**Kick-off memo: serving robot for canteen restaurants**

A public catering service that runs restaurants in hospitals and universities is tendering for robots that carry food from the counter to the table and dirty dishes back. It is short of serving staff. We will bid with an indoor robot with open trays and a touchscreen. Plan for 2,000 a year, at a middle price.

**What it must do**
- Carry two trays of 10 kg each, reachable from front and rear. A 270 mm plate must lie flat on each. The frame should allow a third tray later.
- Hold the upper tray within 50 mm of table height (750 mm), with 350 mm clear over the lower one.
- Drive at 1 m/s, take 5° ramps, and cross 8 mm door sills at reduced speed.
- Turn round on the spot in a 650 mm aisle.
- Work a 12-hour day and recharge in 4 hours.

**Limits**
- Height 1,300 mm and unladen mass 60 kg at most.

**Safety and surroundings**
- Stop from top speed within 0.8 m, fully laden, on a dry or wet floor.
- Stop when the base touches a foot or a chair leg, from any side.
- Have an emergency stop to ISO 13850, no higher than 1,100 mm, so that a wheelchair user can reach it.
- Floors are greasy and mopped daily. Soup upset on the lower tray must not reach the electrics.

**Service**
- The customer's own technicians do repairs with hand tools. They must be able to change the battery in 30 minutes.

**Our side**
- We assemble small service vehicles by hand. The line has no fitters to shim parts or set wheels, so everything must go together without adjustment.
- Tooling has to pay for itself within three years' output.

# The design

## Loads that the dining room sets

I allow 51.5 kg for the robot, so 71.5 kg with both trays full.

- **Ramp:** 71.5 × (9.81 × sin 5° + 0.5 m/s²) = 97 N at the floor.
- **Braking at 1.8 m/s²:** 71.5 × 1.8 = 129 N.
- **Foot of the ramp:** wheels midway along the base hang over a hollow. With castors touching 128 mm ahead of the axle and 168 mm behind it, the floor falls away by 128 × tan 5° × 168/296 = 6.4 mm.
- **Tray:** the worst case is 10 kg on the front edge.

## Options weighed

| Choice | Option | At the brief's limits | Result |
|---|---|---|---|
| Wheels | Driven pair 120 mm ahead of centre, castors behind | The rear corners sweep a 740 mm circle | Too wide for the aisle |
| | Driven pair in the middle, everything rigid | Wheels hang 6.4 mm clear at the ramp's foot | No drive or brakes |
| | Driven pair on springs, four castors on the frame | Braking at a grip of 0.37 needs 350 N on the springs; empty, that leaves 155 N on the castors | Rocks when empty |
| | Driven wheel and front castor on one rocker | Wheel load rises with payload | **Chosen** |
| Tray frame | One rear column | 98 N × 0.43 m = 42 N·m in one joint; rear access blocked | Rejected |
| | Four corner posts | Four sets of covers; posts at every corner | Rejected |
| | One arch, a leg each side | 14 N·m per joint; both ends open | **Chosen** |
| Drive | Gearmotor beside the battery | 71 mm between battery and tyre, shared with the rocker | No room |
| | Gearless motor in the wheel | Fits inside a 165 mm tyre | **Chosen** |

## Rockers that follow the floor

Each rocker pivots 70 mm ahead of the axle. It turns 6° down and 7° up, so the wheel drops 10.8 mm and rises 12.6 mm against the castors. That covers the ramp's foot and the sill. The frame rests on the two pivots and two rear castors. I estimate that the driven wheels carry nearly half the weight. A shock absorber steadies the frame.

Pivot bore, axle seat and castor seat are cut in one set-up, and two dowels place each pivot bracket. The wheels therefore need no setting.

## Wheel torque

The ramp needs 97 × 0.0825 / 2 = 4.0 N·m a wheel, and braking 5.3 N·m. The motor is rated at 8 N·m and peaks at 15. Its 139 rpm gives 1.2 m/s.

The 17 mm axle overhangs its clamp. At the notch, 175 N × 40 mm = 7 N·m, which is about 19 MPa standing still.

## An arch between two open ends

The arch is one bent 50 × 15 × 2 tube, leaning back 8°. At the upper tray its legs stand 77 mm behind the tray's middle, so a load on the front edge has a lever of 292 mm. That is 29 N·m over two brackets. Dowels 30 mm apart take 14.3 / 0.030 = 477 N each, or 48 MPa of bearing pressure in the 2 mm wall. The carriers' bolts sit in slots with 2.5 mm of float each way, for the bent legs' scatter, still to be measured.

## Bumper, stop and spills

The lower skirt floats. After 1.5 mm it presses a switching strip on the bottom plate's rim, and the drivers brake. As drawn, only things lower than the shell can push it that far. The trays stand midway over the base, where the skirt leads their corners by 9 mm at both ends. Set 22 mm further forward, they would reach 12 mm beyond it and meet a wall first.

The emergency stop opens the motor supply through relays and puts a 1 ohm resistor across it, so the wheels brake even without power. A second contact tells the controller.

The service lid laps over a 6 mm kerb. Spills run off outside it, and warm air leaves through the 2 mm gap. Rubber gutters carry the kerb past the legs. 

## Pieces and processes

At 6,000 robots in three years, I expect moulds and dies to pay off for the repeated and shaped pieces. Flat and folded metal stays on the laser and the press brake, except the shock brackets, which are needed four to a robot.

| Pieces | Material | Process and what it asks |
|---|---|---|
| Skirt, shell, lid, trays, head | PC-ABS | Injection moulding; draft, 2.5–3 mm walls |
| Leg, yoke and collar covers | ABS | Injection moulding; leaning shut-off edges |
| Bottom plate, deck, castor bridge | S235 | Laser, bending where needed, powder coat |
| Arch tube and feet | S235 | Mandrel bending, laser, welding |
| Rocker links | 6061-T6 | Forging, then milling; 3° draft |
| Motor covers, stator carriers | A380 | Die casting, seats turned |
| Axle; rim; posts | C45; S235; 11SMnPb30 | Turning |
| Pivot brackets; shock brackets | S355; S235 | Laser and bend; progressive die |
| Battery strap; board carrier | DC01; 5052-H32 | Laser and bend |
| Tray brackets; tray carriers | 6063-T6; 6061-T6 | Sawn extrusion; laser |
| Tyres | TPU | Moulded onto the rims |
| Mats; leg seals | Silicone; NBR | Compression moulding |

Bought: motor windings and magnets, bearings, castors, shock absorbers, battery, computer, scanner, cameras, touchscreen and switches.

## Energy and wiring

The 25.6 V, 20 Ah battery holds 512 Wh, or 43 W over 12 hours. Computer, screen, scanner and cameras take about 27 W, leaving 16 W for driving, lights and control. The 7 A socket refills 20 Ah in 2.9 hours, plus the final taper.

The base's boards lie on one carrier over the battery. Motor leads are tied to the rocker above its pivot, where they move least, then run in a slack bow to the deck. Head, light and stop cables climb inside the leg covers.

## Assembly and repair

The castor bridge, rockers, posts and scanner go onto the bottom plate, then the deck. The motors enter from below. Battery, boards, skirt, shell and arch follow, then covers, lid, head and trays.

With the skirt off and its leads freed, a motor drops out after four clamp screws. The battery lies under the lower tray, tray carrier, lid, board carrier and strap: 20 screws, plus the boards' plugs.

## Check against the brief

| Target | Verdict |
|---|---|
| Two trays, 10 kg each | Strength met by calculation: of S235's 235 MPa the dowel holes take 48, and the legs' feet, at 2 × 98 × 0.22 / 2 = 22 N·m, about 8; with both loads right at the front edges the frame may lean forward on its pivots, to be cured as below and tested |
| 270 mm plate flat | Met: flat floor 290 × 356 mm |
| Third tray later | Partly met: threads are in the arch, but covers need windows and the tray carrier new slots |
| Upper tray near 750 mm | Met: rim at 742 mm |
| 350 mm over lower tray | Met: 407 mm under the brackets; a third tray would end this |
| 1 m/s; 5° ramp | Speed and torque met by calculation: 1.2 m/s; 4.0 of 8 N·m. The ramp also needs a grip of at least 97 / 350 = 0.28, and more as the climb shifts weight to the rear castors and with the mass added below, to be tested on a wet floor |
| 8 mm sill | To be tested; travel suffices, but a standing start on a slippery floor may fail, so the robot must be able to back off for a run-up |
| Turn in 650 mm | Met as drawn: 544 mm circle; still to be worked out for the longer nose and the skirt's new outline below |
| 12 hours; 4-hour charge | To be tested; driving, lights, control, brakes and converter losses must first be summed against the 16 W |
| 1,300 mm; 60 kg | Met as drawn: 1,160 mm; 51.5 kg, which leaves 8.5 kg for the brakes, longer nose and ballast below |
| Stop within 0.8 m | Dry: met by calculation as drawn, with the loads mid-tray, 1.2² / (2 × 1.8) + 0.12 = 0.52 m; wet to be tested |
| Stop on touch | Feet: to be tested; upright chair legs: missed as drawn, to be cured as below |
| Emergency stop | Height met, about 940 of 1,100 mm; ISO 13850 to be tested |
| Soup | To be tested |
| Battery in 30 minutes | To be tested, and at risk: the boards' 23 plugs must be gathered into fewer, or the carrier must swing aside with them in |
| No adjustment | Wheels: met by one-set-up seats and dowels; trays: only if the legs' scatter stays within the slots' 2.5 mm |
| Middle price; tooling payback | Not costed; prices of pieces and tools must be obtained before release |

Weak spots of the model that follows, to be cured before its release:
- There is no mechanical brake, so an unpowered robot creeps down a ramp. A spring-applied holding brake that closes only once the robot stands must go on each drive wheel, for at least 80 × 9.81 × sin 5° × 0.0825 / 2 = 2.8 N·m at the 60 kg limit with both trays full; its room has to be worked out, and its release current comes out of the 16 W.
- A push of roughly 30 N from behind at the top may start it leaning, an estimate still to be tested. The front castors and rocker pivots must move forward under a longer nose, with ballast at the rear and gentler braking if need be, until it withstands this push and braking with both loads at the front edges; how far has to be worked out against grip, mass, the aisle and the 0.8 m for stopping.
- The shell's lower edge is flush with the skirt, so a wall or upright chair leg meets the shell before the strip switches. The skirt must stand out by more than 2.5 mm all round. Even then it guards the trays only against what also stands in the skirt's way, such as a wall. Cameras, not the bumper, must guard their heights against table edges. Of the skirt's lead, 9 mm as drawn, up to 2.5 go before the strip switches. What is left must exceed whatever the welded arch strays at tray height, still to be measured.

design.py (build123d, millimetres) builds the pieces and their assembly, and ends with product, the parts list, where each made piece names the folder of its shop programs. Its other words: bodies: what moves as one, the first standing still; joins: how the copies of a body hold; joints: a tree, each at 0 in the pose drawn; stops: copies that meet at the end of a range; loops: pins that close a linkage; rolls: how it runs on the floor; springs: their two ends; cables: drawn only; order: each copy with the way it comes from, and how far; show: about six seconds of the product at work; along: threaded on before the wire is fixed; carries: the load of its use; yearly: how many are made in a year; spec: the ratings, loads, sizes and flows of such a product; drives: what moves each axis; tools: tool points with their payload. Part 1 of 4:

FILE: design.py
"""Open-frame restaurant serving robot: a two-wheel base, a leaning arch, two trays and a touchscreen head."""
import math
from functools import cache, partial

from build123d import *

# The robot drives toward -y; its left is +x. The origin is on the floor under the drive axle.

SIDES = (1, -1)  # left, right
CLEAR = {3: 3.4, 4: 4.5, 5: 5.5, 6: 6.6, 8: 9, 10: 11}  # clearance holes, ISO 273 medium
PITCH = {3: 0.5, 4: 0.7, 5: 0.8, 6: 1, 8: 1.25, 10: 1.5}
DRAFT = math.tan(math.radians(1))
SHUT_OFF = math.tan(math.radians(3.2))  # lean of an edge along which the halves of a mould shut on each other
SEAM = 0.5
EDGE_BREAK = 0.3  # chamfer on the cut edges of the plates that a hand meets

# Base covers. Rows are (z, half width, half length, corner radius, reach of the rounding at that row).
WALL = 3
ROOT_R = WALL / 2  # where two walls meet
END_R, SIDE_R = 520, 1600  # bow of the ends and of the sides
SKIRT_Z, CREASE_Z, TOP_Z = 19, 88, 208
SKIRT_ROWS = [(CREASE_Z - 1, 223, 237, 81, 0), (SKIRT_Z, 219, 234, 78, 4), (SKIRT_Z, 189, 204, 48, 0)]
SHELL_ROWS = [(CREASE_Z + SEAM, 223, 237, 81, 0), (145, 219, 232, 77, 20), (TOP_Z, 190, 223, 66, 9), (TOP_Z, 160, 193, 36, 0)]
# The skirt is the bumper. It hangs loose on four washers, centred by foam pads, and from any side its ribs press a switching strip on the bottom plate's rim
FLANGE_W, SKIRT_SCREW, LUG_D, LUG_HOLE = 12, (198, 108), 22, 12  # the skirt's foot
SLEEVE, SKIRT_WASHER = (4.2, 6, 3), (4.3, 20, 1.25)  # bore, outside, length
SKIRT_PAD_D, SKIRT_PAD_T, SKIRT_PADS = 25, 10, ((201, 122), (80, 214))  # each is squeezed about 1 by the skirt's wall
STRIP_T, STRIP_FROM, STRIP_TRAVEL, SKIRT_PLAY, SKIRT_RIB_D = 3, 92, 1, 1.5, 3
SLOT_Z, SLOT_H, SLOT_END = 136, 14, -180
NOSE_W, NOSE_FLOOR, NOSE_Y = 90, 186, -213  # recess of the depth camera
WINDOW_W, WINDOW_H, WINDOW_Z, WINDOW_FLANGE = 53, 13, 195.5, 1.5
PANEL_W, PANEL_FLOOR, PANEL_Y, PANEL_Z = 132, 160, 211, 176  # rear panel
PANEL_HOLE = 16.2  # GX16 socket, 16 mm button and sensors
CHARGE_X, BUTTON_X, SONAR_X = 15, -15, 45
LID_W, LID_L, LID_R, LID_T, LID_SKIRT = 334, 300, 25, 2.5, 5.5  # service lid under the lower tray
KERB_H, KERB_T, VENT = 6, 2.5, 2  # the lid laps over a kerb: spills run off outside it, and warm air leaves by the gap between the two
LID_Z, KERB_INSET = TOP_Z + KERB_H + VENT, LID_T + VENT
LID_SCREW, LID_POST_L, SHELL_SCREW = (130, 106), 25, (120, 156)
LEG_GAP = (-32, 46, 186)  # the arch's way through the shell: y from, y to, sill
GUTTER_T, GUTTER_L, GUTTER_SQUEEZE, GUTTER_BACK = 2, 98, 0.3, 5  # a seal under each inner cover roofs that gap and carries the kerb across it
WELL_D, WELL_FLOOR, INSERT_L = 9, 2.5, 8  # screw wells for M4 and brass inserts
WELL_HOLE = 5  # in shell and trays, whose screws stand 390 apart: room for the scatter of their shrinkage

# Chassis
PLATE_Z, PLATE_T = SKIRT_Z + WALL, 8
PLATE_PLAN = (211, 226, 70)
FLOOR_Z = PLATE_Z + PLATE_T
POST_D, POST_L, POST_AT, POST_THREAD = 20, 153, (174, 102), 17
DECK_Z, DECK_T = FLOOR_Z + POST_L, 6
DECK_TOP = DECK_Z + DECK_T
DECK_W, DECK_L, DECK_BAY = 376, 340, (100, 144)  # bay: half width, half length
WHEEL_BAY_X, WHEEL_BAY_L, AXLE_BAY_X, AXLE_BAY_L = 148, 170, 100, 54  # with the skirt off, a motor drops out through these
CASTOR_GAP = 110

# Hub motor, along its own z, outward from the middle of the tyre
WHEEL_D, TRACK, TYRE_W = 165, 350, 44
AXLE_Z = WHEEL_D / 2
RIM_OD, RIM_ID, RIM_W, RIDGE_D, RIDGE_W, RIM_PCD, RIM_THREAD = 150, 134, 36, 152, 10, 142, 10
BEARING_D, BEARING_OD, BEARING_W, BEARING_Z = 17, 40, 12, 11  # 6203
SEAL_OD, SEAL_W = 30, 7
COVER_T, COVER_WEB, COVER_END, SPIGOT_H, RING_SEAT, RING_T = 4, 3.5, 31.5, 5.8, 48, 2.5  # the spigots are the magnets' shoulders
AXLE_D, WAVE_H = BEARING_D - 0.02, 0.9  # the standing inner rings slide on, and a wave washer takes up their end play
AXLE_END, AXLE_FLAT, AXLE_BORE, AXLE_COLLAR, AXLE_SEAT, LEAD_Z, LEAD_HOLE = -73, 6, 7.5, 22, 20, -6, 8.5
KEY_W, KEY_L, KEY_SUNK = 4, 10, 2.5  # DIN 6885 A
HUB_FROM, HUB_TO, HUB_D, HUB_PRESS = -1, 10, 30, 0.04
SPIDER_D, SPIDER_W, SPIDER_WEB, SPIDER_STEP = 84, 18, (4, 8), 3
STATOR_PRESS, BEARING_PRESS = 0.08, 0.015  # 84 s6 and 40 N7
STATOR_D, STACK, SLOTS, POLES, MAGNET_ID = 126, 22, 27, 30, 127.2
READER_R, READER_ANGLE, READER_PITCH = 27, 20, 12

# Castors, rockers and shock absorbers
# Each rocker is a bogie: drive wheel behind the pivot, front castor ahead of it. The frame rests on the two pivots and the rear castors,
# so the drive wheels bear half of the weight whatever the payload, and follow the floor. Braking throws weight onto the pivots.
CASTOR_X, CASTOR_Y = 120, 148
CASTOR_D, CASTOR_W, CASTOR_H, CASTOR_PLATE, CASTOR_TRAIL, STEM_D, STEM_L = 63, 22, 85, 40, 20, 10, 25
BRIDGE_T, BRIDGE_W, BRIDGE_SPAN, BRIDGE_FOOT, BRIDGE_SCREWS, BRIDGE_GAP, BRIDGE_LIP = 6, 112, 96, 144, (80, 126), 44, (36, 28)  # lip: depth at root and tip
LINK_X, PIVOT_Y, PIVOT_Z = 120, -70, 45
DROOP, BUMP = 6, 7  # degrees; against the castors the wheel drops 10.8 (the foot of a 5 degree ramp takes 6.3) and rises 12.6 (a sill of 10)
BRACKET_T, LEAD_IN = 3, 0.5
PIVOT_D, PIVOT_L, PIVOT_FOOT, PIVOT_SCREWS = 10, 40, 36, (16, 24)  # ISO 7379 shoulder screw
DOWEL_D, DOWEL_L, DOWEL_PITCH, PIN_PLAY = 4, 10, 20, 0.05  # ISO 2338; they aim the pivot, and with it the wheel
BUSH_OD, BUSH_L, BUSH_FLANGE, END_PLAY = 12, 10, 1, 0.6
LINK_W = PIVOT_L - 2 * (BRACKET_T + BUSH_FLANGE) - END_PLAY
LINK_R, LINK_RISE, LINK_TOP, LINK_WALL = 11, 55, 104, 10  # the horn round the pivot, the slope of its flanks in degrees, the beam's back
LINK_NOSE, TAIL_Z, TAIL_Y = 18, 65, 78  # the nose runs on so far beyond the castor's stem
LINK_DRAFT, LINK_ROUND, LINK_STOCK, PAD_R = 3, 3, 1, 6  # as forged
LINK_HOLES, LINK_HOLE = ((PIVOT_Y, 72), (32, 58)), 6.6  # hold the forging on the mill; the first then takes the tie of the motor's leads
CLAMP_L, CLAMP_W, CLAMP_H, CLAMP_SCREWS, CLAMP_THREAD = 30, 44, 12, (16, 30), 14
CLAMP_Z = AXLE_Z - AXLE_FLAT - CLAMP_H
FLAT_Z, FLAT_L = LINK_X - TRACK / 2, CLAMP_L + 0.2  # the clamp lies in a notch of the axle: it takes the torque and sets the track
EYE_H, EYE_R, PIN_D, PIN_L, SHOCK_FOOT, SHOCK_SCREWS = 14, 8, 6, 30, 34, 22
LOWER_EYE, UPPER_EYE = Vector(0, 57, TAIL_Z + EYE_H), Vector(0, 40, DECK_Z - EYE_H)
SHOCK_L, SHOCK_SEAT = (UPPER_EYE - LOWER_EYE).length, 14
BUFFER_H = 10

# Battery, boards and sensors in the base
BATTERY = (164, 150, 120)
PAD, PAD_X, PAD_T, PAD_FREE = (36, 140, 5), 55, 2, 3  # foam, squeezed by a third
STRAP_T, STRAP_W, STRAP_FOOT, STRAP_SCREWS, STRAP_CHEEK = 3, 40, 20, (22, 182), (60, 28)  # its cheeks stop the pack sideways: width, depth
CARRIER_T, CARRIER_Z, CARRIER = 2, 159, (172, 272)
EAR_W, EAR_RISE, EAR_END, EAR_SCREW = 30, 91, 118, (109, 103)  # carrier and ears lift out through the service opening, and the battery after them
STANDOFF_L, BOARD_T = 8, 1.6
BOARD_Z = CARRIER_Z + STANDOFF_L
BOARD_INSET = 4.5  # of the four mounting holes
COMPUTER, COMPUTER_AT = (100, 70), (-33, -98)
CONTROL, CONTROL_AT = (60, 70), (53, -98)
DRIVER, DRIVER_AT = (80, 86), (44, -15)
POWER, POWER_AT, POWER_PROP = (164, 100), (0, 83), -8  # a third pair of posts takes the push on plugs and fuses
GUARD_L, GUARD_T, GUARD_LAP = 160, 1.2, 4  # edge guards on the carrier
TIE_W, TIE_T, TIE_OFF, CLIP_W, CLIP_LAP = 4, 1, 1.5, 10, 7  # the ties of the heavy leads, and their clips on the deck's edge
MOTOR_CLIP_Y, BATTERY_LEAD_X, BATTERY_LEAD_D, CLIP_NOTCH = -80, -45, 4, (24, 6)
PACK_FUSE, PACK_LEAD_Z = (18, 12, 36), 95  # on the battery's plus terminal; the terminals' height on the pack
LINER_Z, LINER_T, LINER_POST, LINER_POST_L = 124.5, 2.5, (34, -159), 30
SCANNER_Y, SCANNER_Z, SCANNER_W, SCANNER_HOLES = -190, LINER_Z - LINER_POST_L, 56, 42
STAND_T, STAND_Y, STAND_L, STAND_SPAN, STAND_FOOT, STAND_SCREWS = 3, -185, 68, 88, 124, (108, 44)
CAMERA, CAMERA_Y, CAMERA_HOLES, CAMERA_LIFT = (60, 17, 11), -196.5, 44, 3.5
ANGLE_T, ANGLE_FOOT = 1.5, 20
DROP_AT, DROP_HOLES, DROP_EYE, DROP_H = (172, 184), 24, 8, 16  # one at each corner, ahead of the castor and outside it
RESISTOR_L, RESISTOR_H, RESISTOR_LUGS, RESISTOR_HOLES = 50, 16, 72, (39.7, 21.4)  # brake resistor in the usual 50 W case
# Sockets on the boards: x and y of the middle, and the height of the mouth
POWER_PLUGS = {"battery": (-68, 36, 17), "charge": (15, 29, 12), "button": (-8, 37, 8), "brake": (-68, -8.5, 12), "left": (-22, -41, 12), "right": (-56, -41, 12),
               "stop": (3, -41, 8), "computer": (22, -41, 8), "control": (42, -41, 8), "head": (60, -41, 8)}
DRIVER_PLUGS = {"power": (0, 36, 12), "phases": (25, 2, 16), "encoder": (-13, -37, 5.5), "bus": (-22, 36, 7)}
CONTROL_PLUGS = {"power": (12, 29, 7), "left": (-4, 29, 7), "right": (-16, 29, 7), "computer": (-23, 12, 5.5), "light": (-23, -4, 5.5), "battery": (13, -20.5, 8),
                 "front right drop": (-15, -30, 7), "rear right drop": (-5, -30, 7), "front left drop": (5, -30, 7), "rear left drop": (15, -30, 7),
                 "left sonar": (20, 14, 5.5), "right sonar": (20, -2, 5.5), "front strip": (24, -14, 7), "rear strip": (-23, -15, 7)}
COMPUTER_PLUGS = {"scanner": (-5, -20, 9), "camera": (20, -20, 9), "head": (40, -20, 9), "control": (30, 26, 9), "power": (5, 26, 9)}
FUSE_AT, PHASE_PEGS = (-47, 36), (8, -2.3)  # the main fuse, and the pegs of the phases' socket from its middle
LIGHT_PLUGS = {"in": (22, 18, 3.6), "on": (-37, 0, 3.6)}

# Arch, in its own frame: z runs up the lean, y through the depth
LEAN, ARCH_Y = 8, -22
ARCH = Location((0, ARCH_Y, 0), (-LEAN, 0, 0))
LEG_X, JOG, JOG_L, JOG_LOW, JOG_HIGH = 212, 17, 34, 349, 815
LEG_T, LEG_D, LIP = 27, 95, 7
NECK_X = LEG_X - JOG
SHOULDER_Z, CROWN_X, CROWN_Z, YOKE_Z, YOKE_SEAM = 927, 111, 981, 902, 880
DARK_WALL, DARK_D, DARK_R = 2.5, 93, 18
HEEL = [(-39, 204, 0), (-37, 140, 8), (108, 131, 10), (152, 198, 6), (30, 200, 0)]  # y, z, radius on the base's shoulder
TUBE_T, TUBE_D, TUBE_WALL, TUBE_R, TUBE_BEND, TUBE_JOG = 15, 50, 2, 3, 45, 40
TUBE_X, TUBE_END, BAR_Z = 198.5, 191, 919.5
LEG_SCREWS, BOSS_D, BOSS_HOLE = (290, 420, 590, 765, 860), 7.6, 9
YOKE_SCREWS = (-128, -50, 50, 128)
FOOT_T, FOOT_Y, FOOT_BOLTS, FOOT_PITCH = 6, 5, (112, 146), 130
COLLAR_PROUD, CHIN_Z, CHIN_X, COLLAR_SCREW = 12, 900, 86, (95, 963)
FLANGE_Z = 973.5  # a flange under each end of the crown deepens to this level at the front; the mould parts along its slanted edge
CABLE_Z, CABLE_HOLE, PLUG_HOLE = 957, 20, 16  # the head's plug goes through the yoke and the head bracket
STOP_Z, STOP_HOLE = 958, 16.2
LIGHT_X, LIGHT, LIGHT_SCREWS, DIFFUSER, DIFFUSER_WALL = 92, (76, 38), 46, (62, 18), 1.8
MOUNT_T, MOUNT_W, MOUNT_NUTS = 3, 130, (44, 26)  # head bracket
FORK_W, FORK_GAP = 60, 32  # its fork backs the cover round the stop button
NUT_HEAD, LIGHT_NUT_HEAD = 1, 0.8  # flanges of the M5 and M3 rivet nuts

# Trays, measured down from the rim
TRAY_W, TRAY_L, TRAY_R, TRAY_Y = 364, 430, 78, 0  # midway over the base, so the skirt leads the trays' corners by 9 at both ends
TRAY_LEVELS = (280, 742)
SPARE_LEVEL = sum(TRAY_LEVELS) / 2  # rivet nuts for a third tray, whose windows would be cut in the inner covers
TRAY_SKIRT, DISH_DEPTH, RIM_FLAT, DISH_INSET, TRAY_H = 16, 9, 8, 32, 19
WAIST_X, WAIST_L, WAIST_FLARE, WAIST_SLOPE = 165, 104, 24, 0.4  # the rim follows the waist at its full height
TRAY_SCREW, TRAY_FLOOR, RIBS_X, RIBS_Y = (125, 150), 4, (-112, -56, 0, 56, 112), (-150, -75, 0, 75, 150)
CATCH_L, CATCH_H, CATCH_T = 200, 5, 2.4  # retaining lips on the front and rear rims
MAT_T, MAT_RIB, MAT_PITCH = 2, 0.8, 20
SHELF_T, SHELF, SHELF_WINDOW, SHELF_WINDOW_AT = 6, (320, 344), (76, 116), (56, 74)  # tray carrier
SHELF_FLOAT = 2.5  # each way, in the slots of its bolts: they take up what the bent arch's legs stray
ARM_L, ARM_W, ARM_H, ARM_T, ARM_BOLT, ARM_PITCH, ARM_SCREW = 50, 46, 30, 7, 15, 30, 42
ARM_DOWEL, ARM_DOWEL_D, ARM_DOWEL_L = 24.5, 5, 12  # ISO 2338; they level the tray and bear its tilt

# Head, in its own frame: z out of the face, y up it
HEAD_W, HEAD_H, HEAD_D, HEAD_R, TILT = 166, 246, 46, 30, 14
HEAD = Location((0, 36, 1041), (90 - TILT, 0, 0))
HEAD_WALL, BEZEL_D, BEZEL_RIM, GLASS_T = 2.5, 12, 5, 1.8
SCREEN, PICTURE, SCREEN_Y = (116, 186, 5), (112, 180), -12
HEAD_SCREW, HEAD_SPLIT = (67, 85), -16
HEAD_BOSS_X, HEAD_BOSS_Y, HEAD_BOSS_L, HEAD_CABLE_Y = 45, (-88, -66), 12, -76
HEAD_RIB_Y, HEAD_RIB_Z = -60, -22  # ribs from the bosses to the walls
DISPLAY_BOARD, DISPLAY_BOARD_Y, DISPLAY_BOARD_Z = (96, 60), 0, -35
SPEAKER_AT, SPEAKER_SEAT, AERIAL_X, FISHEYE_Z, M12_HOLE = (32, 70), 1, 61, -28, 12.2
# The head's depth camera looks 21 degrees down, and sees table tops from just ahead of the upper tray
EYE_Y, EYE_DIP, EYE_PITCH = 100, 35, 17  # the projector lies between the two receivers
BAFFLE, BAFFLE_Y, BAFFLE_WALL, BAFFLE_SQUEEZE = (53, 21), 96, 1.5, 0.3  # a tunnel for each of the three, up to the glass
SPREADER_T, SPREADER_Z, SPREADER_SCREWS, SPREADER_EDGE = 2, -24, ((50, 89), (68, 55)), 6  # the camera's bracket, which also sheds its heat
HEAD_VENTS_Y, HEAD_VENT, HEAD_VENT_PITCH, HEAD_VENT_COUNT = (-45, 102), (12, 2), 5, 17  # in the back, low and high
SOCKET_L, PLUG_L = 14, 38  # of the head's connector


# ---- Shapes that several pieces use

LOW, HIGH = (Align.CENTER, Align.CENTER, Align.MIN), (Align.CENTER, Align.CENTER, Align.MAX)
UP, DOWN, FORE, AFT = (0, 0, 1), (0, 0, -1), (0, -1, 0), (0, 1, 0)


def at(point, z=UP, x=None):
    """A place whose z points the given way."""
    return Location(Plane(origin=point, z_dir=z, x_dir=x or ((0, 1, 0) if abs(Vector(z).X) > 0.9 else (1, 0, 0))))


def four(x, y, middle=(0, 0)):
    return [(middle[0] + i * x, middle[1] + k * y) for i in SIDES for k in SIDES]


def mirrored(places):
    return [(side * x, y) for side in SIDES for x, y in places]


def grid(pitch, middle=(0, 0)):
    return four(pitch[0] / 2, pitch[1] / 2, middle)


def corners_of(size, middle=(0, 0)):
    return four(size[0] / 2 - BOARD_INSET, size[1] / 2 - BOARD_INSET, middle)


def both_sides(half):
    """An outline from its left half, which runs from front to back."""
    return [*half, *((-x, y, r) for x, y, r in half[::-1])]


def outline(corners, inset=0, z=0):
    """A face through corners (x, y, radius), set in by inset."""
    points, n = [Vector(x, y, z) for x, y, _ in corners], len(corners)
    hand = math.copysign(1, sum(points[k - 1].cross(points[k]).Z for k in range(n)))
    ends = []
    for k, p in enumerate(points):
        a, b = (p - points[k - 1]).normalized(), (points[(k + 1) % n] - p).normalized()
        p += Vector(-a.Y - b.Y, a.X + b.X) * (hand * inset / (1 + a.dot(b)))
        turn = math.atan2(a.cross(b).Z, a.dot(b)) * hand
        r = corners[k][2] and max(corners[k][2] - math.copysign(1, turn) * inset, 0.5)
        reach = r * math.tan(abs(turn) / 2)
        ends.append((p - a * reach, r and p + (b - a).normalized() * r * (1 / math.cos(turn / 2) - 1), p + b * reach))
    edges = []
    for k, (start, middle, end) in enumerate(ends):
        if (start - ends[k - 1][2]).length > 1e-6:
            edges.append(Edge.make_line(ends[k - 1][2], start))
        if corners[k][2]:
            edges.append(Edge.make_three_point_arc(start, middle, end))
    face = Face(Wire(edges))
    return face if face.normal_at().Z > 0 else -face


def oblong(width, length, radius, middle=(0, 0)):
    return [(middle[0] + i * width / 2, middle[1] + k * length / 2, radius) for i, k in ((1, -1), (1, 1), (-1, 1), (-1, -1))]


def plan(z, half_w, half_l, corner):
    """The base from above: four bowed sides and four round corners."""
    a, b = Vector(0, half_l - END_R), Vector(half_w - SIDE_R, 0)
    ra, rb, d = END_R - corner, SIDE_R - corner, (b - a).length
    along, u = (ra**2 - rb**2 + d**2) / (2 * d), (b - a) / d
    c = a + u * along + Vector(u.Y, -u.X) * math.sqrt(ra**2 - along**2)
    p, q = c + (c - a).normalized() * corner, c + (c - b).normalized() * corner
    ring = [Vector(0, half_l), p, c + (p + q - c * 2).normalized() * corner, q, Vector(half_w, 0)]
    ring += [Vector(v.X, -v.Y) for v in ring[-2::-1]]
    ring += [Vector(-v.X, v.Y) for v in ring[-2:0:-1]]
    ring = [Vector(v.X, v.Y, z) for v in ring[::-1]]
    return Face(Wire([Edge.make_three_point_arc(ring[k - 1], ring[k], ring[(k + 1) % 16]) for k in range(1, 16, 2)]))


def skin(section, rows, wall=0):
    """A body lofted through rows (z, sizes..., reach of the rounding). With a wall it is the room inside, which runs past the open end at the first row."""
    line = [Vector(row[1], row[0]) for row in rows]
    ways, hand = [(b - a).normalized() for a, b in zip(line, line[1:])], math.copysign(1, rows[-1][0] - rows[0][0])
    mix = lambda a, b, t: tuple(u + (v - u) * t for u, v in zip(a, b))
    moved = []
    for k, row in enumerate(rows):
        a, b = ways[max(k - 1, 0)], ways[min(k, len(ways) - 1)]
        shift = Vector(-a.Y - b.Y, a.X + b.X) * (hand * wall / (1 + a.dot(b)))
        moved.append((row[0] + shift.Y, *(v + shift.X for v in row[1:-1])))
    bands, last = [], mix(moved[0], moved[1], -bool(wall) * 1.5 / math.dist(moved[0][:2], moved[1][:2]))
    for k in range(1, len(rows)):
        if not rows[k][-1]:
            bands, last = [*bands, [last, moved[k]]], moved[k]
            continue
        half = math.atan2(ways[k - 1].cross(ways[k]).Z, ways[k - 1].dot(ways[k])) / 2
        reach = max(rows[k][-1] - hand * wall * math.tan(half), 0.6)
        a, b = (mix(moved[k], moved[j], reach / math.dist(moved[k][:2], moved[j][:2])) for j in (k - 1, k + 1))
        weights = [((1 - t) ** 2, 2 * math.cos(half) * t * (1 - t), t * t) for t in (0, 0.2, 0.4, 0.6, 0.8, 1)]
        bands += [[last, a], [tuple(sum(w * v for w, v in zip(three, column)) / sum(three) for column in zip(a, moved[k], b)) for three in weights]]
        last = b
    bands = [band for band in bands if abs(band[0][0] - band[-1][0]) > 1e-6]
    faces = [section(*bands[0][0]), section(*bands[-1][-1])]
    for band in bands:
        faces += Shell.make_loft([section(*row).outer_wire() for row in band], ruled=len(band) == 2).faces()
    return Solid(Shell(faces)).fix()


def grown(corners):
    """The section for rows (z, growth, reach)."""
    return lambda z, growth: outline(corners, -growth, z)


def drafted(corners, z0, z1, grow=0, slope=DRAFT):
    """A prism that has its size at z0 and narrows toward z1."""
    return Solid.make_loft([outline(corners, -grow, z0).outer_wire(), outline(corners, slope * abs(z1 - z0) - grow, z1).outer_wire()], ruled=True)


def pin(x, y, z0, z1, d, slope=DRAFT):
    """A round boss or core pin that is d across at its tip z1 and widens toward z0."""
    height = abs(z1 - z0)
    place = Plane(origin=(x, y, z0), z_dir=(0, 0, z1 - z0))
    return Solid.make_cone(d / 2 + slope * height, d / 2, height, place) if slope else Solid.make_cylinder(d / 2, height, place)


def well(x, y, mouth, seat, wall=0, d=WELL_D):
    """The hollow that sinks a screw's head to its seat; with a wall, the body round it."""
    way = math.copysign(1, seat - mouth)
    return pin(x, y, mouth - way * 3, seat + way * min(wall, WELL_FLOOR), d + 1.4 * wall)


def pilot(x, y, mouth, floor, d):
    """The cored hole for a thread-forming screw, d across half way down."""
    return pin(x, y, mouth + math.copysign(1, mouth - floor), floor, d - 0.6 * DRAFT * abs(mouth - floor), 0.6 * DRAFT)


def insert_seat(x, y, mouth, floor, d):
    """The seat of a heat-set insert, cored on down to the wall."""
    way = math.copysign(1, floor - mouth)
    return [pin(x, y, mouth - way, mouth + way * INSERT_L, d, 0), pin(x, y, mouth, floor, d - 0.9)]


def strip(line, t, r):
    """The section of a bent sheet about its middle line, with inside radius r."""
    points, sides = [Vector(p) for p in line], ([], [])
    for k, p in enumerate(points):
        a = (p - points[k - 1] if k else points[1] - p).normalized()
        b = (points[k + 1] - p).normalized() if k + 1 < len(points) else a
        for side, hand in zip(sides, SIDES):
            q = p + Vector(-a.Y - b.Y, a.X + b.X) * (hand * t / 2 / (1 + a.dot(b)))
            side.append((q.X, q.Y, 0 if k in (0, len(points) - 1) else r if a.cross(b).Z * hand > 0 else r + t))
    return outline(sides[0] + sides[1][::-1])


def turned(corners):
    """A body of revolution about z through corners (r, z) or (r, z, radius)."""
    return Solid.revolve(Plane.XZ * outline([(*c, 0)[:3] for c in corners]), 360, Axis.Z)


def creases(body, least=45):
    """The edges at which two faces meet at more than that angle."""
    normals = {}
    for face in body.faces():
        for edge in face.edges():
            normals.setdefault(edge, []).append(face.normal_at(edge @ 0.5))
    return ShapeList(edge for edge, pair in normals.items() if pair[0].get_angle(pair[-1]) > least)


def at_level(edges, z):
    return [edge for edge in edges if all(abs((edge @ t).Z - z) < 0.01 for t in (0, 0.5, 1))]


def bores(places, d, z0=-500, z1=500):
    return [Solid.make_cylinder(d / 2, abs(z1 - z0), Plane(origin=(x, y, min(z0, z1)))) for x, y in places]


def blind(d, depth, drill, more):
    """A tapped hole down from z = 0: the thread, the tap drill beyond it, and the drill's point."""
    point = drill / 2 / math.tan(math.radians(59))
    return turned([(0, 0), (0, -depth - more - point), (drill / 2, -depth - more), (drill / 2, -depth), (d / 2, -depth), (d / 2, 0)])


def spine(corners):
    """A path in the XZ plane through corners (x, z, radius), which an edge from the last to the first would close."""
    middle = (Vector(corners[0][:2]) + Vector(corners[-1][:2])) / 2
    return Plane.XZ * Wire([edge for edge in outline(corners).edges() if (edge @ 0.5 - middle).length > 1e-3])


def leg_y(z):
    """The middle of the arch's depth at height z."""
    return ARCH_Y + z * math.tan(math.radians(LEAN))


def arm_top(level):
    return level - TRAY_H - SHELF_T


def arm_seat(level):
    """x of the tube's inner face at a tray's level."""
    return TUBE_X - TUBE_T / 2 - JOG * (level < JOG_LOW)


def arm_place(level, side):
    return at((side * (arm_seat(level) - NUT_HEAD), leg_y(arm_top(level) - ARM_BOLT), arm_top(level)), UP, (-side, 0, 0))


def arm_holes(level, side, down):
    """A row of two on the tube's inner face, so far under the bracket's top."""
    top = arm_top(level)
    return [at((side * arm_seat(level), leg_y(top - ARM_BOLT) + k * ARM_PITCH / 2, top - down), (-side, 0, 0)) for k in SIDES]


def shelf_screws(level):
    return four(arm_seat(level) - NUT_HEAD - ARM_SCREW, ARM_PITCH / 2, (0, leg_y(arm_top(level) - ARM_BOLT) - TRAY_Y))


# ---- Covers of the base

@cache
def skirt_room():
    """Its floor hangs clear of the bottom plate, and runs round into the wall."""
    rim, corner, floor = SKIRT_ROWS
    return skin(plan, [rim, (SKIRT_Z - SEAM, *corner[1:4], WALL + ROOT_R), (SKIRT_Z - SEAM, *floor[1:])], WALL)


def plate_rim(out):
    return plan(0, *(size + out for size in PLATE_PLAN))


def make_skirt():
    ribs = [edge @ t for edge in plate_rim(STRIP_T + SKIRT_PLAY + SKIRT_RIB_D / 2).edges() for t in (0, 0.5)]
    with BuildPart() as skirt:
        add(skin(plan, SKIRT_ROWS))
        add(skirt_room(), mode=Mode.SUBTRACT)
        add([pin(p.X, p.Y, PLATE_Z - 1, FLOOR_Z, SKIRT_RIB_D) for p in ribs if abs(p.Y) > STRIP_FROM])
        with BuildSketch(Plane.XY.offset(SKIRT_Z - 1)):  # open floor, with a lug at each sleeve and a notch under each drop sensor
            add(plan(0, *(size - FLANGE_W for size in SKIRT_ROWS[1][1:4])))
            with Locations(*four(*SKIRT_SCREW)):
                Circle(LUG_D / 2, mode=Mode.SUBTRACT)
                Circle(LUG_HOLE / 2)
            with Locations(*four(*DROP_AT)):
                Circle(DROP_EYE / 2 + SKIRT_PLAY + STRIP_TRAVEL)
        extrude(amount=WALL + 2, mode=Mode.SUBTRACT)
    return skirt.part


def make_skirt_pad():
    with BuildPart() as pad:
        Cylinder(SKIRT_PAD_D / 2, SKIRT_PAD_T, align=LOW)
    return pad.part


@cache
def shell_skin(wall=0):
    return skin(plan, SHELL_ROWS, wall)


def recess(width, floor, y, level, wall):
    """A niche in the front or rear wall, open to the top, with splayed cheeks; its back stands at y at the given level."""
    way = math.copysign(1, y)
    corners = [(width / 2 - 6, y, 4), (width / 2 + 18, y + way * 48, 0), (-width / 2 - 18, y + way * 48, 0), (6 - width / 2, y, 4)]
    niche = drafted(corners, TOP_Z + 5, floor - wall, wall + DRAFT * (TOP_Z + 5 - level))
    return niche.fillet(ROOT_R + wall, at_level(niche.edges(), floor - wall))


@cache
def shell_body(wall=0):
    with BuildPart() as body:
        add(shell_skin(wall))
        add([recess(NOSE_W, NOSE_FLOOR, NOSE_Y, WINDOW_Z, wall), recess(PANEL_W, PANEL_FLOOR, PANEL_Y, PANEL_Z, wall)], mode=Mode.SUBTRACT)
        if wall:  # where the niches' walls meet the shell's
            fillet([edge for edge in creases(body.part) if (edge @ 0.5).Z > SLOT_Z], ROOT_R)
        add([well(x, y, TOP_Z, DECK_TOP + WELL_FLOOR, wall) for x, y in four(*SHELL_SCREW)], mode=Mode.SUBTRACT)
        if wall:
            fillet(at_level(creases(body.part), TOP_Z - wall), ROOT_R)
    return body.part


def laser_slot():
    half, flare = SLOT_H / 2, 120 * DRAFT
    side = outline([(SLOT_END, SLOT_Z - half + 1, 3), (SLOT_END, SLOT_Z + half - 1, 3), (SLOT_END - 120, SLOT_Z + half - 1 + flare, 0), (SLOT_END - 120, SLOT_Z - half + 1 - flare, 0)])
    return Solid.extrude(Plane.YZ.offset(-250) * side, (500, 0, 0))


def window_hole():
    return at((0, NOSE_Y, WINDOW_Z), FORE) * drafted(oblong(WINDOW_W, WINDOW_H, 3), 90, -WALL - 0.5, 90 * DRAFT)


def panel_holes():
    return [at((x, PANEL_Y, PANEL_Z), AFT) * pin(0, 0, 90, -WALL - 0.5, PANEL_HOLE) for x in (CHARGE_X, BUTTON_X, SONAR_X, -SONAR_X)]


def leg_gaps():
    y0, y1, sill = LEG_GAP
    return [drafted(oblong(90, y1 - y0, 0, (side * 195, (y0 + y1) / 2)), TOP_Z + 2, sill) for side in SIDES]


LID_PLAN = oblong(LID_W, LID_L, LID_R)
GUTTER_Y = leg_y(TOP_Z + GUTTER_T)


def kerb():
    """It is open where the inner covers slide in to the legs; their seals close it."""
    with BuildPart() as ring:
        add(drafted(LID_PLAN, TOP_Z - 1, TOP_Z + KERB_H, -KERB_INSET))
        add(drafted(LID_PLAN, TOP_Z - 1, TOP_Z, -VENT))
        fillet(ring.faces().filter_by(Plane.XY).sort_by(Axis.Z)[1].inner_wires()[0].edges(), ROOT_R)
        add(drafted(oblong(2 * LID_W, GUTTER_L, 0, (0, GUTTER_Y)), TOP_Z + KERB_H + 1, TOP_Z - 2), mode=Mode.SUBTRACT)
    return ring.part


def make_base_shell():
    with BuildPart() as shell:
        add(shell_body())
        add(shell_body(WALL), mode=Mode.SUBTRACT)
        add(kerb())
        add(drafted(LID_PLAN, TOP_Z + KERB_H + 1, TOP_Z - 3 * WALL, -KERB_INSET - KERB_T), mode=Mode.SUBTRACT)  # service opening
        add(leg_gaps(), mode=Mode.SUBTRACT)
        add([laser_slot(), window_hole(), *panel_holes()], mode=Mode.SUBTRACT)
        add(bores(four(*SHELL_SCREW), WELL_HOLE, DECK_TOP - 1, TOP_Z), mode=Mode.SUBTRACT)
    return shell.part


def rib(length, root, z0, z1, middle, along_x):
    size = (length, root) if along_x else (root, length)
    return drafted(oblong(*size, 0, middle), z0, z1)


def lid_body(wall=0):
    return skin(grown(LID_PLAN), [(LID_Z - LID_SKIRT, 0, 0), (LID_Z + LID_T, -0.3, 3.5), (LID_Z + LID_T, -12, 0)], wall)


def make_base_lid():
    x, y = LID_SCREW
    with BuildPart() as lid:
        add(lid_body())
        add(lid_body(LID_T), mode=Mode.SUBTRACT)
        add([pin(*place, LID_Z + 1, DECK_TOP + LID_POST_L, WELL_D) for place in four(x, y)])
        add([rib(2 * x - WELL_D - 2, 1.5, LID_Z + 1, LID_Z - 4, (0, k * y), True) for k in (-1, -1 / 3, 1 / 3, 1)])
        add([rib(2 * y - WELL_D - 2, 1.5, LID_Z + 1, LID_Z - 3, (side * x, 0), False) for side in SIDES])
        add(bores(four(x, y), CLEAR[4]), mode=Mode.SUBTRACT)
    return lid.part


def make_leg_seal():
    """A gutter round the leg's foot: the kerb on one side, a back inside the inner cover on the other. It drains at its ends, outside the kerb."""
    inner, face, end, floor = LID_W / 2 - KERB_INSET - KERB_T, NECK_X - LEG_T + DARK_WALL, NECK_X - LIP - 1, TOP_Z + GUTTER_T
    half, r = DARK_D / 2 - DARK_WALL, DARK_R - DARK_WALL
    back = [(end + 20, -half, 0), (end + 20, half, 0), (face, half, r), (face, -half, r)]
    with BuildPart() as seal:
        add(drafted(back, floor, floor + GUTTER_BACK, slope=math.tan(math.radians(LEAN))))
        add(drafted(oblong(end - inner, GUTTER_L, 0, ((inner + end) / 2, 0)), TOP_Z, floor, slope=0))
        add(drafted(oblong(KERB_T, GUTTER_L, 0, (inner + KERB_T / 2, 0)), floor, TOP_Z + KERB_H, slope=0))
        add(drafted(back, TOP_Z - 1, floor + GUTTER_BACK + 1, -GUTTER_T - 0.3, 0), mode=Mode.SUBTRACT)
        split(bisect_by=Plane.YZ.offset(end), keep=Keep.BOTTOM)
    return seal.part


def make_slot_liner():
    floor, top = LINER_Z + LINER_T, SLOT_Z + SLOT_H / 2 + 3
    fan = both_sides([(260, -300, 0), (260, SLOT_END + 3, 0), (42, SLOT_END + 3, 8), (22, SCANNER_Y + 31, 12)])
    with BuildPart() as liner:
        add(drafted(fan, floor - 1, top, 2.2))
        add(drafted(fan, top + 1, floor - 2, 0.3), mode=Mode.SUBTRACT)
        add(drafted(oblong(600, 160, 0, (0, -233)), LINER_Z, floor))
        fillet([edge for edge in at_level(liner.edges(Select.NEW), floor) if (edge @ 0.5).Y > SLOT_END], LINER_T / 2)
        add(shell_skin(WALL + 0.8), mode=Mode.INTERSECT)
        add(bores([(0, SCANNER_Y)], 53), mode=Mode.SUBTRACT)
        add(bores([(side * LINER_POST[0], LINER_POST[1]) for side in SIDES], CLEAR[4]), mode=Mode.SUBTRACT)
    return liner.part


def window_hollow():
    return drafted(oblong(WINDOW_W, WINDOW_H, 3), -2, WALL - 1.9, -1.9)


def make_sensor_window():
    """Infrared-clear; z = 0 is the inside of the niche's wall."""
    with BuildPart() as window:
        add(drafted(oblong(WINDOW_W + 9, WINDOW_H + 3, 3), -WINDOW_FLANGE, 0))
        add(drafted(oblong(WINDOW_W, WINDOW_H, 3), -0.5, WALL - 0.3, -0.3))
        add(window_hollow(), mode=Mode.SUBTRACT)
    return window.part


# ---- Covers of the arch; each left piece is mirrored for the right

def leg_line(x):
    """Corners of a leg's face that stands at x between the two jogs."""
    return [(x - JOG, JOG_LOW - JOG_L / 2), (x, JOG_LOW + JOG_L / 2), (x, JOG_HIGH - JOG_L / 2), (x - JOG, JOG_HIGH + JOG_L / 2)]


def band_line():
    return [(NECK_X, 175, 0), *((x, z, 30) for x, z in leg_line(LEG_X)), (NECK_X, SHOULDER_Z, 26)]


def arch_prism(inset, half_depth=80):
    """All that lies inside the white band, set in from its outer face."""
    peak = SHOULDER_Z + (CROWN_Z - SHOULDER_Z) * NECK_X / (NECK_X - CROWN_X)
    half = [(NECK_X, 100, 0), *band_line()[1:]]
    front = outline([*half, (0, peak, 0), *((-x, z, r) for x, z, r in half[::-1])], inset)
    return Solid.extrude(Plane.XZ.offset(half_depth) * front, (0, 2 * half_depth, 0))


def band(inset, back):
    """The white band swept up a leg and over the shoulder, from its face (set in by inset) to the depth back."""
    half, lean = LEG_D / 2 - inset, 4 * DRAFT
    beyond = (CROWN_X - 0.2 * (NECK_X - CROWN_X), CROWN_Z + 0.2 * (CROWN_Z - SHOULDER_Z), 0)
    top, low = half - lean * (LIP - inset), half + lean * (back - LIP)
    section = outline([(NECK_X - back, -low, 0), (NECK_X - inset, -top, 4.5 - inset), (NECK_X - inset, top, 4.5 - inset), (NECK_X - back, low, 0)], z=175)
    return Solid.sweep(section, spine([*band_line(), beyond]))


def heel(inset=0):
    """The heel's outline as a prism along x, in the arch's frame."""
    return ARCH.inverse() * (Plane.YZ * drafted(HEEL, 170, 240, -inset, 0.7 * DRAFT))


def on_shell(height):
    return ARCH.inverse() * shell_skin(-height)


def leg_bosses():
    """Places of the cover screws on the tube's inner face; z points into the tube."""
    return [at((TUBE_X - TUBE_T / 2 - JOG * (not JOG_LOW < z < JOG_HIGH), 0, z), (1, 0, 0)) for z in LEG_SCREWS]


@cache
def outer_cover():
    inside = LEG_X - WALL - TUBE_X + TUBE_T / 2
    with BuildPart() as foot:
        add(on_shell(WALL + 0.3))
        add(heel(), mode=Mode.INTERSECT)
    with BuildPart() as cover:
        add(band(0, LIP))
        add(foot.part)
        add(band(WALL, LIP + 25), mode=Mode.SUBTRACT)
        add(on_shell(0.3), mode=Mode.SUBTRACT)
        split(bisect_by=Plane.YZ.offset(CROWN_X), keep=Keep.TOP)
        for place in leg_bosses():
            add(place * pin(0, 0, inside + 1, 0.5, BOSS_D - 0.6))
            add(place * drafted(oblong(40, 1.7, 0), inside + 1, TUBE_T))  # rib that seats on the tube
            add(place * pin(0, 0, 0, inside - 0.5, 2.7, 0.3 * DRAFT), mode=Mode.SUBTRACT)
    return cover.part


def make_outer_cover_left():
    return outer_cover()


def make_outer_cover_right():
    with BuildPart() as cover:
        add(outer_cover())
        mirror(about=Plane.YZ, mode=Mode.REPLACE)
    return cover.part


def liner_body(wall=0):
    """The dark inside of a leg: one section, carried over both jogs. The flanks of its hollow lean more, as the mould shuts off along them at the open ends."""
    depth, root = 30 + 2 * wall, DARK_D / 2 - (1 if wall else 0.5)
    lip = root + (SHUT_OFF * depth if wall else 0.8)

    def section(z, x):
        return outline([(x + depth, -lip, 0), (x + depth, lip, 0), (x, root, DARK_R), (x, -root, DARK_R)], wall, z)

    x = LEG_X - LEG_T
    return skin(section, [(190 - wall, x - JOG, 0), *((z, x, 8) for x, z in leg_line(x)), (YOKE_SEAM + 5 + wall, x - JOG, 0)])


def leg_wells(wall):
    return [place * pin(0, 0, -LEG_T, -2 + 0.8 * wall, 7.6 + 1.4 * wall) for place in leg_bosses()]


@cache
def inner_cover():
    with BuildPart() as room:
        add(liner_body(DARK_WALL))
        add(leg_wells(DARK_WALL), mode=Mode.SUBTRACT)
    with BuildPart() as cover:
        add(liner_body())
        add(room.part, mode=Mode.SUBTRACT)
        add(arch_prism(LIP + 0.4), mode=Mode.INTERSECT)
        split(bisect_by=Plane(origin=(NECK_X - LIP, 0, YOKE_SEAM), z_dir=(-DRAFT, 0, 1)), keep=Keep.BOTTOM)
        split(bisect_by=Plane(ARCH.inverse() * at((NECK_X - LIP, 0, TOP_Z + GUTTER_T - GUTTER_SQUEEZE - 0.1), (0.6 * DRAFT, 0, 1), (0, 1, 0))), keep=Keep.TOP)
        add(leg_wells(0), mode=Mode.SUBTRACT)
        add([place * pin(0, 0, -5, 1, 4, 0) for place in leg_bosses()], mode=Mode.SUBTRACT)
        for level in TRAY_LEVELS:  # window for the tray bracket
            add(ARCH.inverse() * arm_place(level, 1) * Plane.YZ.location * drafted(oblong(ARM_W, ARM_H, 1, (0, -ARM_H / 2)), 10, -1, 0.8), mode=Mode.SUBTRACT)
    return cover.part


def make_inner_cover_left():
    return inner_cover()


def make_inner_cover_right():
    with BuildPart() as cover:
        add(inner_cover())
        mirror(about=Plane.YZ, mode=Mode.REPLACE)
    return cover.part


# Yoke covers and collar are drawn face up: z toward the viewer of that side, y up the arch.
FRONT_FACE, REAR_FACE = ARCH * at((0, 0, 0), FORE), ARCH * at((0, 0, 0), AFT, (-1, 0, 0))


def yoke_body(wall=0):
    def opening(z, half_w, top):
        return outline([(half_w, 780, 0), (half_w, top, half_w - 146), (-half_w, top, half_w - 146), (-half_w, 780, 0)], z=z)

    x, face = NECK_X - LEG_T, DARK_D / 2
    low, high = (-0.8, SHUT_OFF * (face + 5) - 0.8) if wall else (-0.1, 0.8)  # the hollow leans more, as the mould shuts off along it at the legs' open ends
    with BuildPart() as body:
        with Locations((0, 940, -1 - wall)):
            Box(440 + wall, 180 + wall, face + 1, align=LOW)
        add(skin(opening, [(-5, x + low, YOKE_Z + low, 0), (face, x + high, YOKE_Z + high, DARK_R), (face, x + 24, YOKE_Z + 12, 0)], -wall), mode=Mode.SUBTRACT)
    return body.part


def light_openings():
    """Half of each lies in the front cover, half in the rear one."""
    return [Solid.extrude(Plane.XZ.offset(-YOKE_Z - 6) * outline(oblong(DIFFUSER[0] + 1.4, DIFFUSER[1] + 3, DIFFUSER[1] / 2, (side * LIGHT_X, -1))), (0, -8, 0)) for side in SIDES]


def yoke_half():
    with BuildPart() as half:
        add(yoke_body())
        add(yoke_body(DARK_WALL), mode=Mode.SUBTRACT)
        add(Rot(-90, 0, 0) * arch_prism(LIP + 0.4), mode=Mode.INTERSECT)
        split(bisect_by=Plane.XY.offset(SEAM / 2), keep=Keep.TOP)
        split(bisect_by=Plane(origin=(0, YOKE_SEAM + SEAM / 2, 0), z_dir=(0, 1, -0.6 * DRAFT)), keep=Keep.TOP)
        split(bisect_by=Plane(origin=(0, CROWN_Z - WALL - 0.8, 0), z_dir=AFT), keep=Keep.BOTTOM)
        add(light_openings(), mode=Mode.SUBTRACT)
    return half.part


def head_bosses():
    return [(side * HEAD_BOSS_X, y) for side in SIDES for y in HEAD_BOSS_Y]


def make_yoke_front():
    face = DARK_D / 2
    on_face = lambda x, y: (FRONT_FACE.inverse() * HEAD * Pos(x, y, -HEAD_D - HEAD_BOSS_L / 2)).position
    with BuildPart() as yoke:
        add(yoke_half())
        add([pin(x, BAR_Z, face - 1, TUBE_D / 2, 8.4) for x in YOKE_SCREWS])
        add([core for x in YOKE_SCREWS for core in insert_seat(x, BAR_Z, TUBE_D / 2, face - DARK_WALL, 5)], mode=Mode.SUBTRACT)
        add(bores([(p.X, p.Y) for p in (on_face(*boss) for boss in head_bosses())], 14), mode=Mode.SUBTRACT)
        add(bores([(0, CABLE_Z)], CABLE_HOLE), mode=Mode.SUBTRACT)
        add([drafted(oblong(10, 10, 1, (side * CROWN_X, FLANGE_Z - SEAM + 5)), face + 1, face - WALL) for side in SIDES], mode=Mode.SUBTRACT)  # ways for the collar's flanges
        add(bores([(side * COLLAR_SCREW[0], COLLAR_SCREW[1]) for side in SIDES], CLEAR[3]), mode=Mode.SUBTRACT)
    return yoke.part


def yoke_wells(wall=0):
    return [well(x, BAR_Z, DARK_D / 2, TUBE_D / 2 + WELL_FLOOR, wall, 8) for x in YOKE_SCREWS]


def make_yoke_rear():
    with BuildPart() as wells:
        add(yoke_wells(DARK_WALL))
        split(bisect_by=Plane.XY.offset(DARK_D / 2 - 1), keep=Keep.BOTTOM)
    with BuildPart() as yoke:
        add(yoke_half())
        add(wells.part)
        add(yoke_wells(), mode=Mode.SUBTRACT)
        add(bores([(x, BAR_Z) for x in YOKE_SCREWS], CLEAR[4]), mode=Mode.SUBTRACT)
        add(bores([(0, STOP_Z)], STOP_HOLE), mode=Mode.SUBTRACT)
    return yoke.part


def collar_body(wall=0):
    corners = both_sides([(CHIN_X, CHIN_Z - 0.6, 30), (CROWN_X - SEAM + 4, CROWN_Z + 0.4, 0)])
    face = LEG_D / 2 + COLLAR_PROUD
    with BuildPart() as body:
        add(skin(grown(corners), [(-LEG_D / 2, 0, 0), (face, -1.1, 4), (face, -12, 0)], wall))
        for side in SIDES:  # square ends meet the outer covers
            split(bisect_by=Plane(origin=(side * (CROWN_X - SEAM - wall), 0, -LEG_D / 2), z_dir=(side, 0, 0.6 * DRAFT)), keep=Keep.BOTTOM)
    return body.part


def head_nest():
    return drafted(oblong(HEAD_W + 2, 200, HEAD_R, (0, 1013)), LEG_D / 2 + COLLAR_PROUD + 1, DARK_D / 2 - 0.3, 0.1, SHUT_OFF)


def behind_collar():
    """Where the yoke covers lie, under the crown and its flanges."""
    front, back = DARK_D / 2 + 0.2, -DARK_D / 2 - 10
    side = outline([(800, front, 0), (FLANGE_Z, front, 0), (FLANGE_Z + SHUT_OFF * (front - back), back, 0), (800, back, 0)])
    return Solid.extrude(Plane.YZ.offset(-150) * side, (300, 0, 0))


def make_collar():
    """The white crown and the cradle under the head."""
    yoke, face = DARK_D / 2, LEG_D / 2 + COLLAR_PROUD
    with BuildPart() as collar:
        add(collar_body())
        add(collar_body(DARK_WALL), mode=Mode.SUBTRACT)
        add(behind_collar(), mode=Mode.SUBTRACT)
        add(head_nest(), mode=Mode.SUBTRACT)
        for side in SIDES:
            add(pin(side * COLLAR_SCREW[0], COLLAR_SCREW[1], face - 1, yoke, 6))
            add(pilot(side * COLLAR_SCREW[0], COLLAR_SCREW[1], yoke, face - DARK_WALL, 2.25), mode=Mode.SUBTRACT)
    return collar.part

DIFFUSER_H = BAR_Z - TUBE_T / 2 - LIGHT_NUT_HEAD - BOARD_T - YOKE_Z + 0.4
LIGHT_HOLES = [(side * LIGHT_SCREWS / 2, 0) for side in SIDES]


def diffuser_body(wall=0):
    with BuildPart() as body:
        add(skin(grown(oblong(*DIFFUSER, DIFFUSER[1] / 2 - 1)), [(0, 0, 0), (DIFFUSER_H, -0.3, 2.5), (DIFFUSER_H, -5, 0)], wall))
    return body.part


def diffuser_wells():
    return [pin(x, y, DIFFUSER_H + 1, DIFFUSER_H - 2, 6.2) for x, y in LIGHT_HOLES]


def make_diffuser():
    """Opal; z = 0 lies on the light board."""
    with BuildPart() as diffuser:
        add(diffuser_body())
        add(diffuser_body(DIFFUSER_WALL), mode=Mode.SUBTRACT)
        add([pin(x, y, DIFFUSER_H - 1, 0, 6.6) for x, y in LIGHT_HOLES])
        add([pin(x, y, DIFFUSER_H - 1, DIFFUSER_H - 3.6, 9) for x, y in LIGHT_HOLES])
        add(diffuser_wells(), mode=Mode.SUBTRACT)
        add([pin(x, y, -1, DIFFUSER_H, CLEAR[3] - 0.1) for x, y in LIGHT_HOLES], mode=Mode.SUBTRACT)
    return diffuser.part


# ---- Trays

def waist(x):
    """Corners of the lower tray's waist round the left leg, from where its flanks reach x."""
    middle, flare = leg_y(TRAY_LEVELS[0] - TRAY_SKIRT / 2) - TRAY_Y, WAIST_FLARE * (x - WAIST_X) / (TRAY_W / 2 - WAIST_X)
    y0, y1 = middle - WAIST_L / 2, middle + WAIST_L / 2
    return [(x, y0 - flare, 14), (WAIST_X, y0, 8), (WAIST_X, y1, 8), (x, y1 + flare, 14)]


def tray_corners(waisted):
    x, y = TRAY_W / 2, TRAY_L / 2
    return both_sides([(x, -y, TRAY_R), *(waist(x) if waisted else []), (x, y, TRAY_R)])


def tray_body(waisted, wall=0):
    rows, low = [(2, 5 - RIM_FLAT, 0), (-DISH_DEPTH, -DISH_INSET, 5), (-DISH_DEPTH, -DISH_INSET - 20, 0)], TRAY_SKIRT - 2
    with BuildPart() as dish:
        add(skin(grown(tray_corners(False)), rows, -wall))
        if waisted:
            banks = [[(side * x, y, r * (x == WAIST_X)) for x, y, r in waist(TRAY_W / 2 + 20)] for side in SIDES]
            add([drafted(bank, -low, low, RIM_FLAT + 1 - wall + WAIST_SLOPE * low, WAIST_SLOPE) for bank in banks], mode=Mode.SUBTRACT)
            fillet(dish.edges(Select.NEW).filter_by(lambda edge: (edge @ 0.5).Z < -1), ROOT_R + wall)  # the banks' feet
    with BuildPart() as body:
        add(skin(grown(tray_corners(waisted)), [(-TRAY_SKIRT, 0, 0), (0, -1, 4), (0, -9, 0)], wall))
        add(dish.part, mode=Mode.SUBTRACT)
        if waisted and wall:  # where the banks meet the rim's underside
            fillet(at_level(creases(body.part), -wall), ROOT_R)
    return body.part


def tray_catches():
    """A rounded lip that ramps up from the corners."""
    with BuildPart() as catch:
        with BuildSketch(Plane.YZ):
            add(outline(both_sides([(CATCH_T / 2, -1, 0), (CATCH_T / 2 - 0.2, CATCH_H, 0.9)])))
        extrude(amount=CATCH_L / 2, both=True)
        with BuildSketch(Plane.XZ):
            add(outline(both_sides([(CATCH_L / 2, -1, 0), (CATCH_L / 2 - CATCH_H, CATCH_H + 1, 0)])))
        extrude(amount=CATCH_T, both=True, mode=Mode.INTERSECT)
    return [Pos(0, way * (TRAY_L / 2 - RIM_FLAT + CATCH_T / 2 + 0.2)) * catch.part for way in SIDES]


def tray(waisted):
    root = -DISH_DEPTH - WALL + 1
    with BuildPart() as part:
        add(tray_body(waisted))
        add(tray_catches())
        add(tray_body(waisted, WALL), mode=Mode.SUBTRACT)
        add([rib(2 * RIBS_Y[-1] + 30, 1.8, root, -TRAY_H, (x, 0), False) for x in RIBS_X])
        add([rib(2 * RIBS_X[-1], 1.8, root, 0.5 - TRAY_H, (0, y), True) for y in RIBS_Y])
        add([pin(x, y, root, -TRAY_H, WELL_D + 1.4 * WALL) for x, y in four(*TRAY_SCREW)])
        add([well(x, y, -DISH_DEPTH, TRAY_FLOOR - TRAY_H) for x, y in four(*TRAY_SCREW)], mode=Mode.SUBTRACT)
        add(bores(four(*TRAY_SCREW), WELL_HOLE), mode=Mode.SUBTRACT)
    return part.part


def make_upper_tray():
    return tray(False)


def make_lower_tray():
    return tray(True)


def make_mat():
    corners, inset = tray_corners(False), DISH_INSET + 5
    with BuildPart() as mat:
        add(drafted(corners, 0, MAT_T + MAT_RIB, -inset, 5 * DRAFT))
        add(drafted(corners, MAT_T + 2, MAT_T, -inset - 4, 10 * DRAFT), mode=Mode.SUBTRACT)  # leaves the rim
        add([drafted(oblong(TRAY_W - 2 * inset - 44, 4, 1.8, (0, k * MAT_PITCH)), MAT_T - 0.5, MAT_T + MAT_RIB, slope=15 * DRAFT) for k in range(-7, 8)])
    return mat.part


# ---- Head

HEAD_PLAN = oblong(HEAD_W, HEAD_H, HEAD_R)


def bezel_body(wall=0):
    with BuildPart() as body:
        add(skin(grown(HEAD_PLAN), [(-BEZEL_D - 2, 0, 0), (0, -0.8, 3), (0, -10, 0)], wall))
        add(drafted(HEAD_PLAN, 1, -GLASS_T - 0.8 * wall, 0.5 * wall - BEZEL_RIM), mode=Mode.SUBTRACT)  # seat of the glass
    return body.part


BEZEL_BACK = -GLASS_T - 2
EYE = Pos(0, EYE_Y, BEZEL_BACK - SEAM - CAMERA[1] / 2 * math.sin(math.radians(EYE_DIP))) * Rot(EYE_DIP, 0, 0)  # the depth camera's face


EYE_BACK = EYE * Pos(0, 0, -CAMERA[2])
EYE_SCREWS = [EYE_BACK * at((side * CAMERA_HOLES / 2, CAMERA_LIFT, -SPREADER_T), DOWN) for side in SIDES]


def make_camera_bracket():
    """A plate on four bosses of the bezel, with a tongue bent up against the camera's back."""
    tip, z, edge = (EYE_BACK * Pos(0, CAMERA[1] / 2, -SPREADER_T / 2)).position, SPREADER_Z - SPREADER_T / 2, SPREADER_EDGE
    knee, tongue = tip.Y - (tip.Z - z) / math.tan(math.radians(EYE_DIP)), CAMERA[0] / 2 - 2
    (x0, y0), (x1, y1) = SPREADER_SCREWS
    with BuildPart() as bracket:
        with BuildSketch(Plane.YZ):
            add(strip([(y1 - edge, z), (knee, z), (tip.Y, tip.Z)], SPREADER_T, SPREADER_T))
        extrude(amount=x1 + edge, both=True)
        with BuildSketch():
            add(outline(both_sides([(x1 + edge, y1 - edge, 4), (x1 + edge, y1 + 2 * edge, 4), (x0 + edge, y0 - 2 * edge, 4), (x0 + edge, y0 + edge, 4), (tongue, y0 + edge, 1), (tongue, HEAD_H / 2, 0)])))
        extrude(amount=-HEAD_D, mode=Mode.INTERSECT)
        add([*bores(mirrored(SPREADER_SCREWS), 4), *(place * pin(0, 0, 1, -SPREADER_T - 1, CLEAR[3], 0) for place in EYE_SCREWS)], mode=Mode.SUBTRACT)
    return bracket.part


def baffle_side(wall=0):
    """The baffle's outline from the side, between the glass and the camera's face; with a wall, that of a tunnel."""
    y0, y1, glass, low = BAFFLE_Y - BAFFLE[1] / 2, BAFFLE_Y + BAFFLE[1] / 2, BAFFLE_SQUEEZE - GLASS_T, (EYE * Pos(0, -CAMERA[1] / 2)).position
    top = low.Z + (y1 - low.Y) * math.tan(math.radians(EYE_DIP))
    if wall:
        return outline([(y0 + wall, 0, 0), (y1 - wall, 0, 0), (y1 - wall, low.Z - 1, 0), (low.Y + 1.6 * wall, low.Z - 1, 0), (y0 + wall, BEZEL_BACK, 0)])
    return outline([(y0, glass, 0), (y1, glass, 0), (y1, top, 0), (low.Y, low.Z, 0), (y0, BEZEL_BACK - SEAM, 0)])


def baffle_tunnels():
    return [Solid.extrude(Plane.YZ.offset((k - 0.5) * EYE_PITCH + BAFFLE_WALL / 2) * baffle_side(BAFFLE_WALL), (EYE_PITCH - BAFFLE_WALL, 0, 0)) for k in (-1, 0, 1)]


def make_camera_baffle():
    """Matt black; it keeps the projector's glare on the glass from the receivers, and dust from all three."""
    with BuildPart() as baffle:
        with BuildSketch(Plane.YZ):
            add(baffle_side())
        extrude(amount=BAFFLE[0] / 2, both=True)
        add(baffle_tunnels(), mode=Mode.SUBTRACT)
    return baffle.part


def boss_roots():
    """Core the roots of the camera bracket's bosses from under the glass."""
    return [pin(x, y, 0, BEZEL_BACK - 5, 3.4) for x, y in mirrored(SPREADER_SCREWS)]


def make_head_bezel():
    with BuildPart() as bezel:
        add(bezel_body())
        add(bezel_body(HEAD_WALL), mode=Mode.SUBTRACT)
        with BuildSketch(Plane.XY.offset(-BEZEL_D)):  # lip that enters the shell
            Rectangle(300, 300)
            add(outline(HEAD_PLAN, 1.4), mode=Mode.SUBTRACT)
        extrude(amount=-5, mode=Mode.SUBTRACT)
        add([pin(x, y, BEZEL_BACK + 1, SPREADER_Z, BOSS_D - 0.6) for x, y in mirrored(SPREADER_SCREWS)])
        add([*boss_roots(), *(pilot(x, y, SPREADER_Z, BEZEL_BACK - 4, 2.7) for x, y in mirrored(SPREADER_SCREWS))], mode=Mode.SUBTRACT)
        add([pin(x, y, BEZEL_BACK + 1, HEAD_SPLIT, 6) for x, y in four(*HEAD_SCREW)])
        add([pilot(x, y, HEAD_SPLIT, BEZEL_BACK, 2.25) for x, y in four(*HEAD_SCREW)], mode=Mode.SUBTRACT)
        with BuildSketch():
            with Locations((0, SCREEN_Y)):
                RectangleRounded(SCREEN[0] + 1, SCREEN[1] + 1, 1)
            with Locations((0, BAFFLE_Y)):
                RectangleRounded(*BAFFLE, 0.5)  # holds the camera's baffle
        extrude(amount=-6, mode=Mode.SUBTRACT)
    return bezel.part


def head_shell_body(wall=0):
    with BuildPart() as body:
        add(skin(grown(HEAD_PLAN), [(-BEZEL_D - 0.2, 0, 0), (-HEAD_D, -2, 9), (-HEAD_D, -20, 0)], wall))
        add([well(x, y, -HEAD_D, HEAD_SPLIT - WELL_FLOOR, wall, 6.4) for x, y in four(*HEAD_SCREW)], mode=Mode.SUBTRACT)
    return body.part


HEAD_TAPER = 2 / (HEAD_D - BEZEL_D - 0.2)
FISHEYE = at((0, HEAD_H / 2 + HEAD_TAPER * (FISHEYE_Z + BEZEL_D + 0.2), FISHEYE_Z), (0, 1, -HEAD_TAPER))


def head_shell_rebate():
    """Takes the bezel's lip."""
    return Solid.extrude(outline(HEAD_PLAN, 1.2, -BEZEL_D), (0, 0, -2.3))
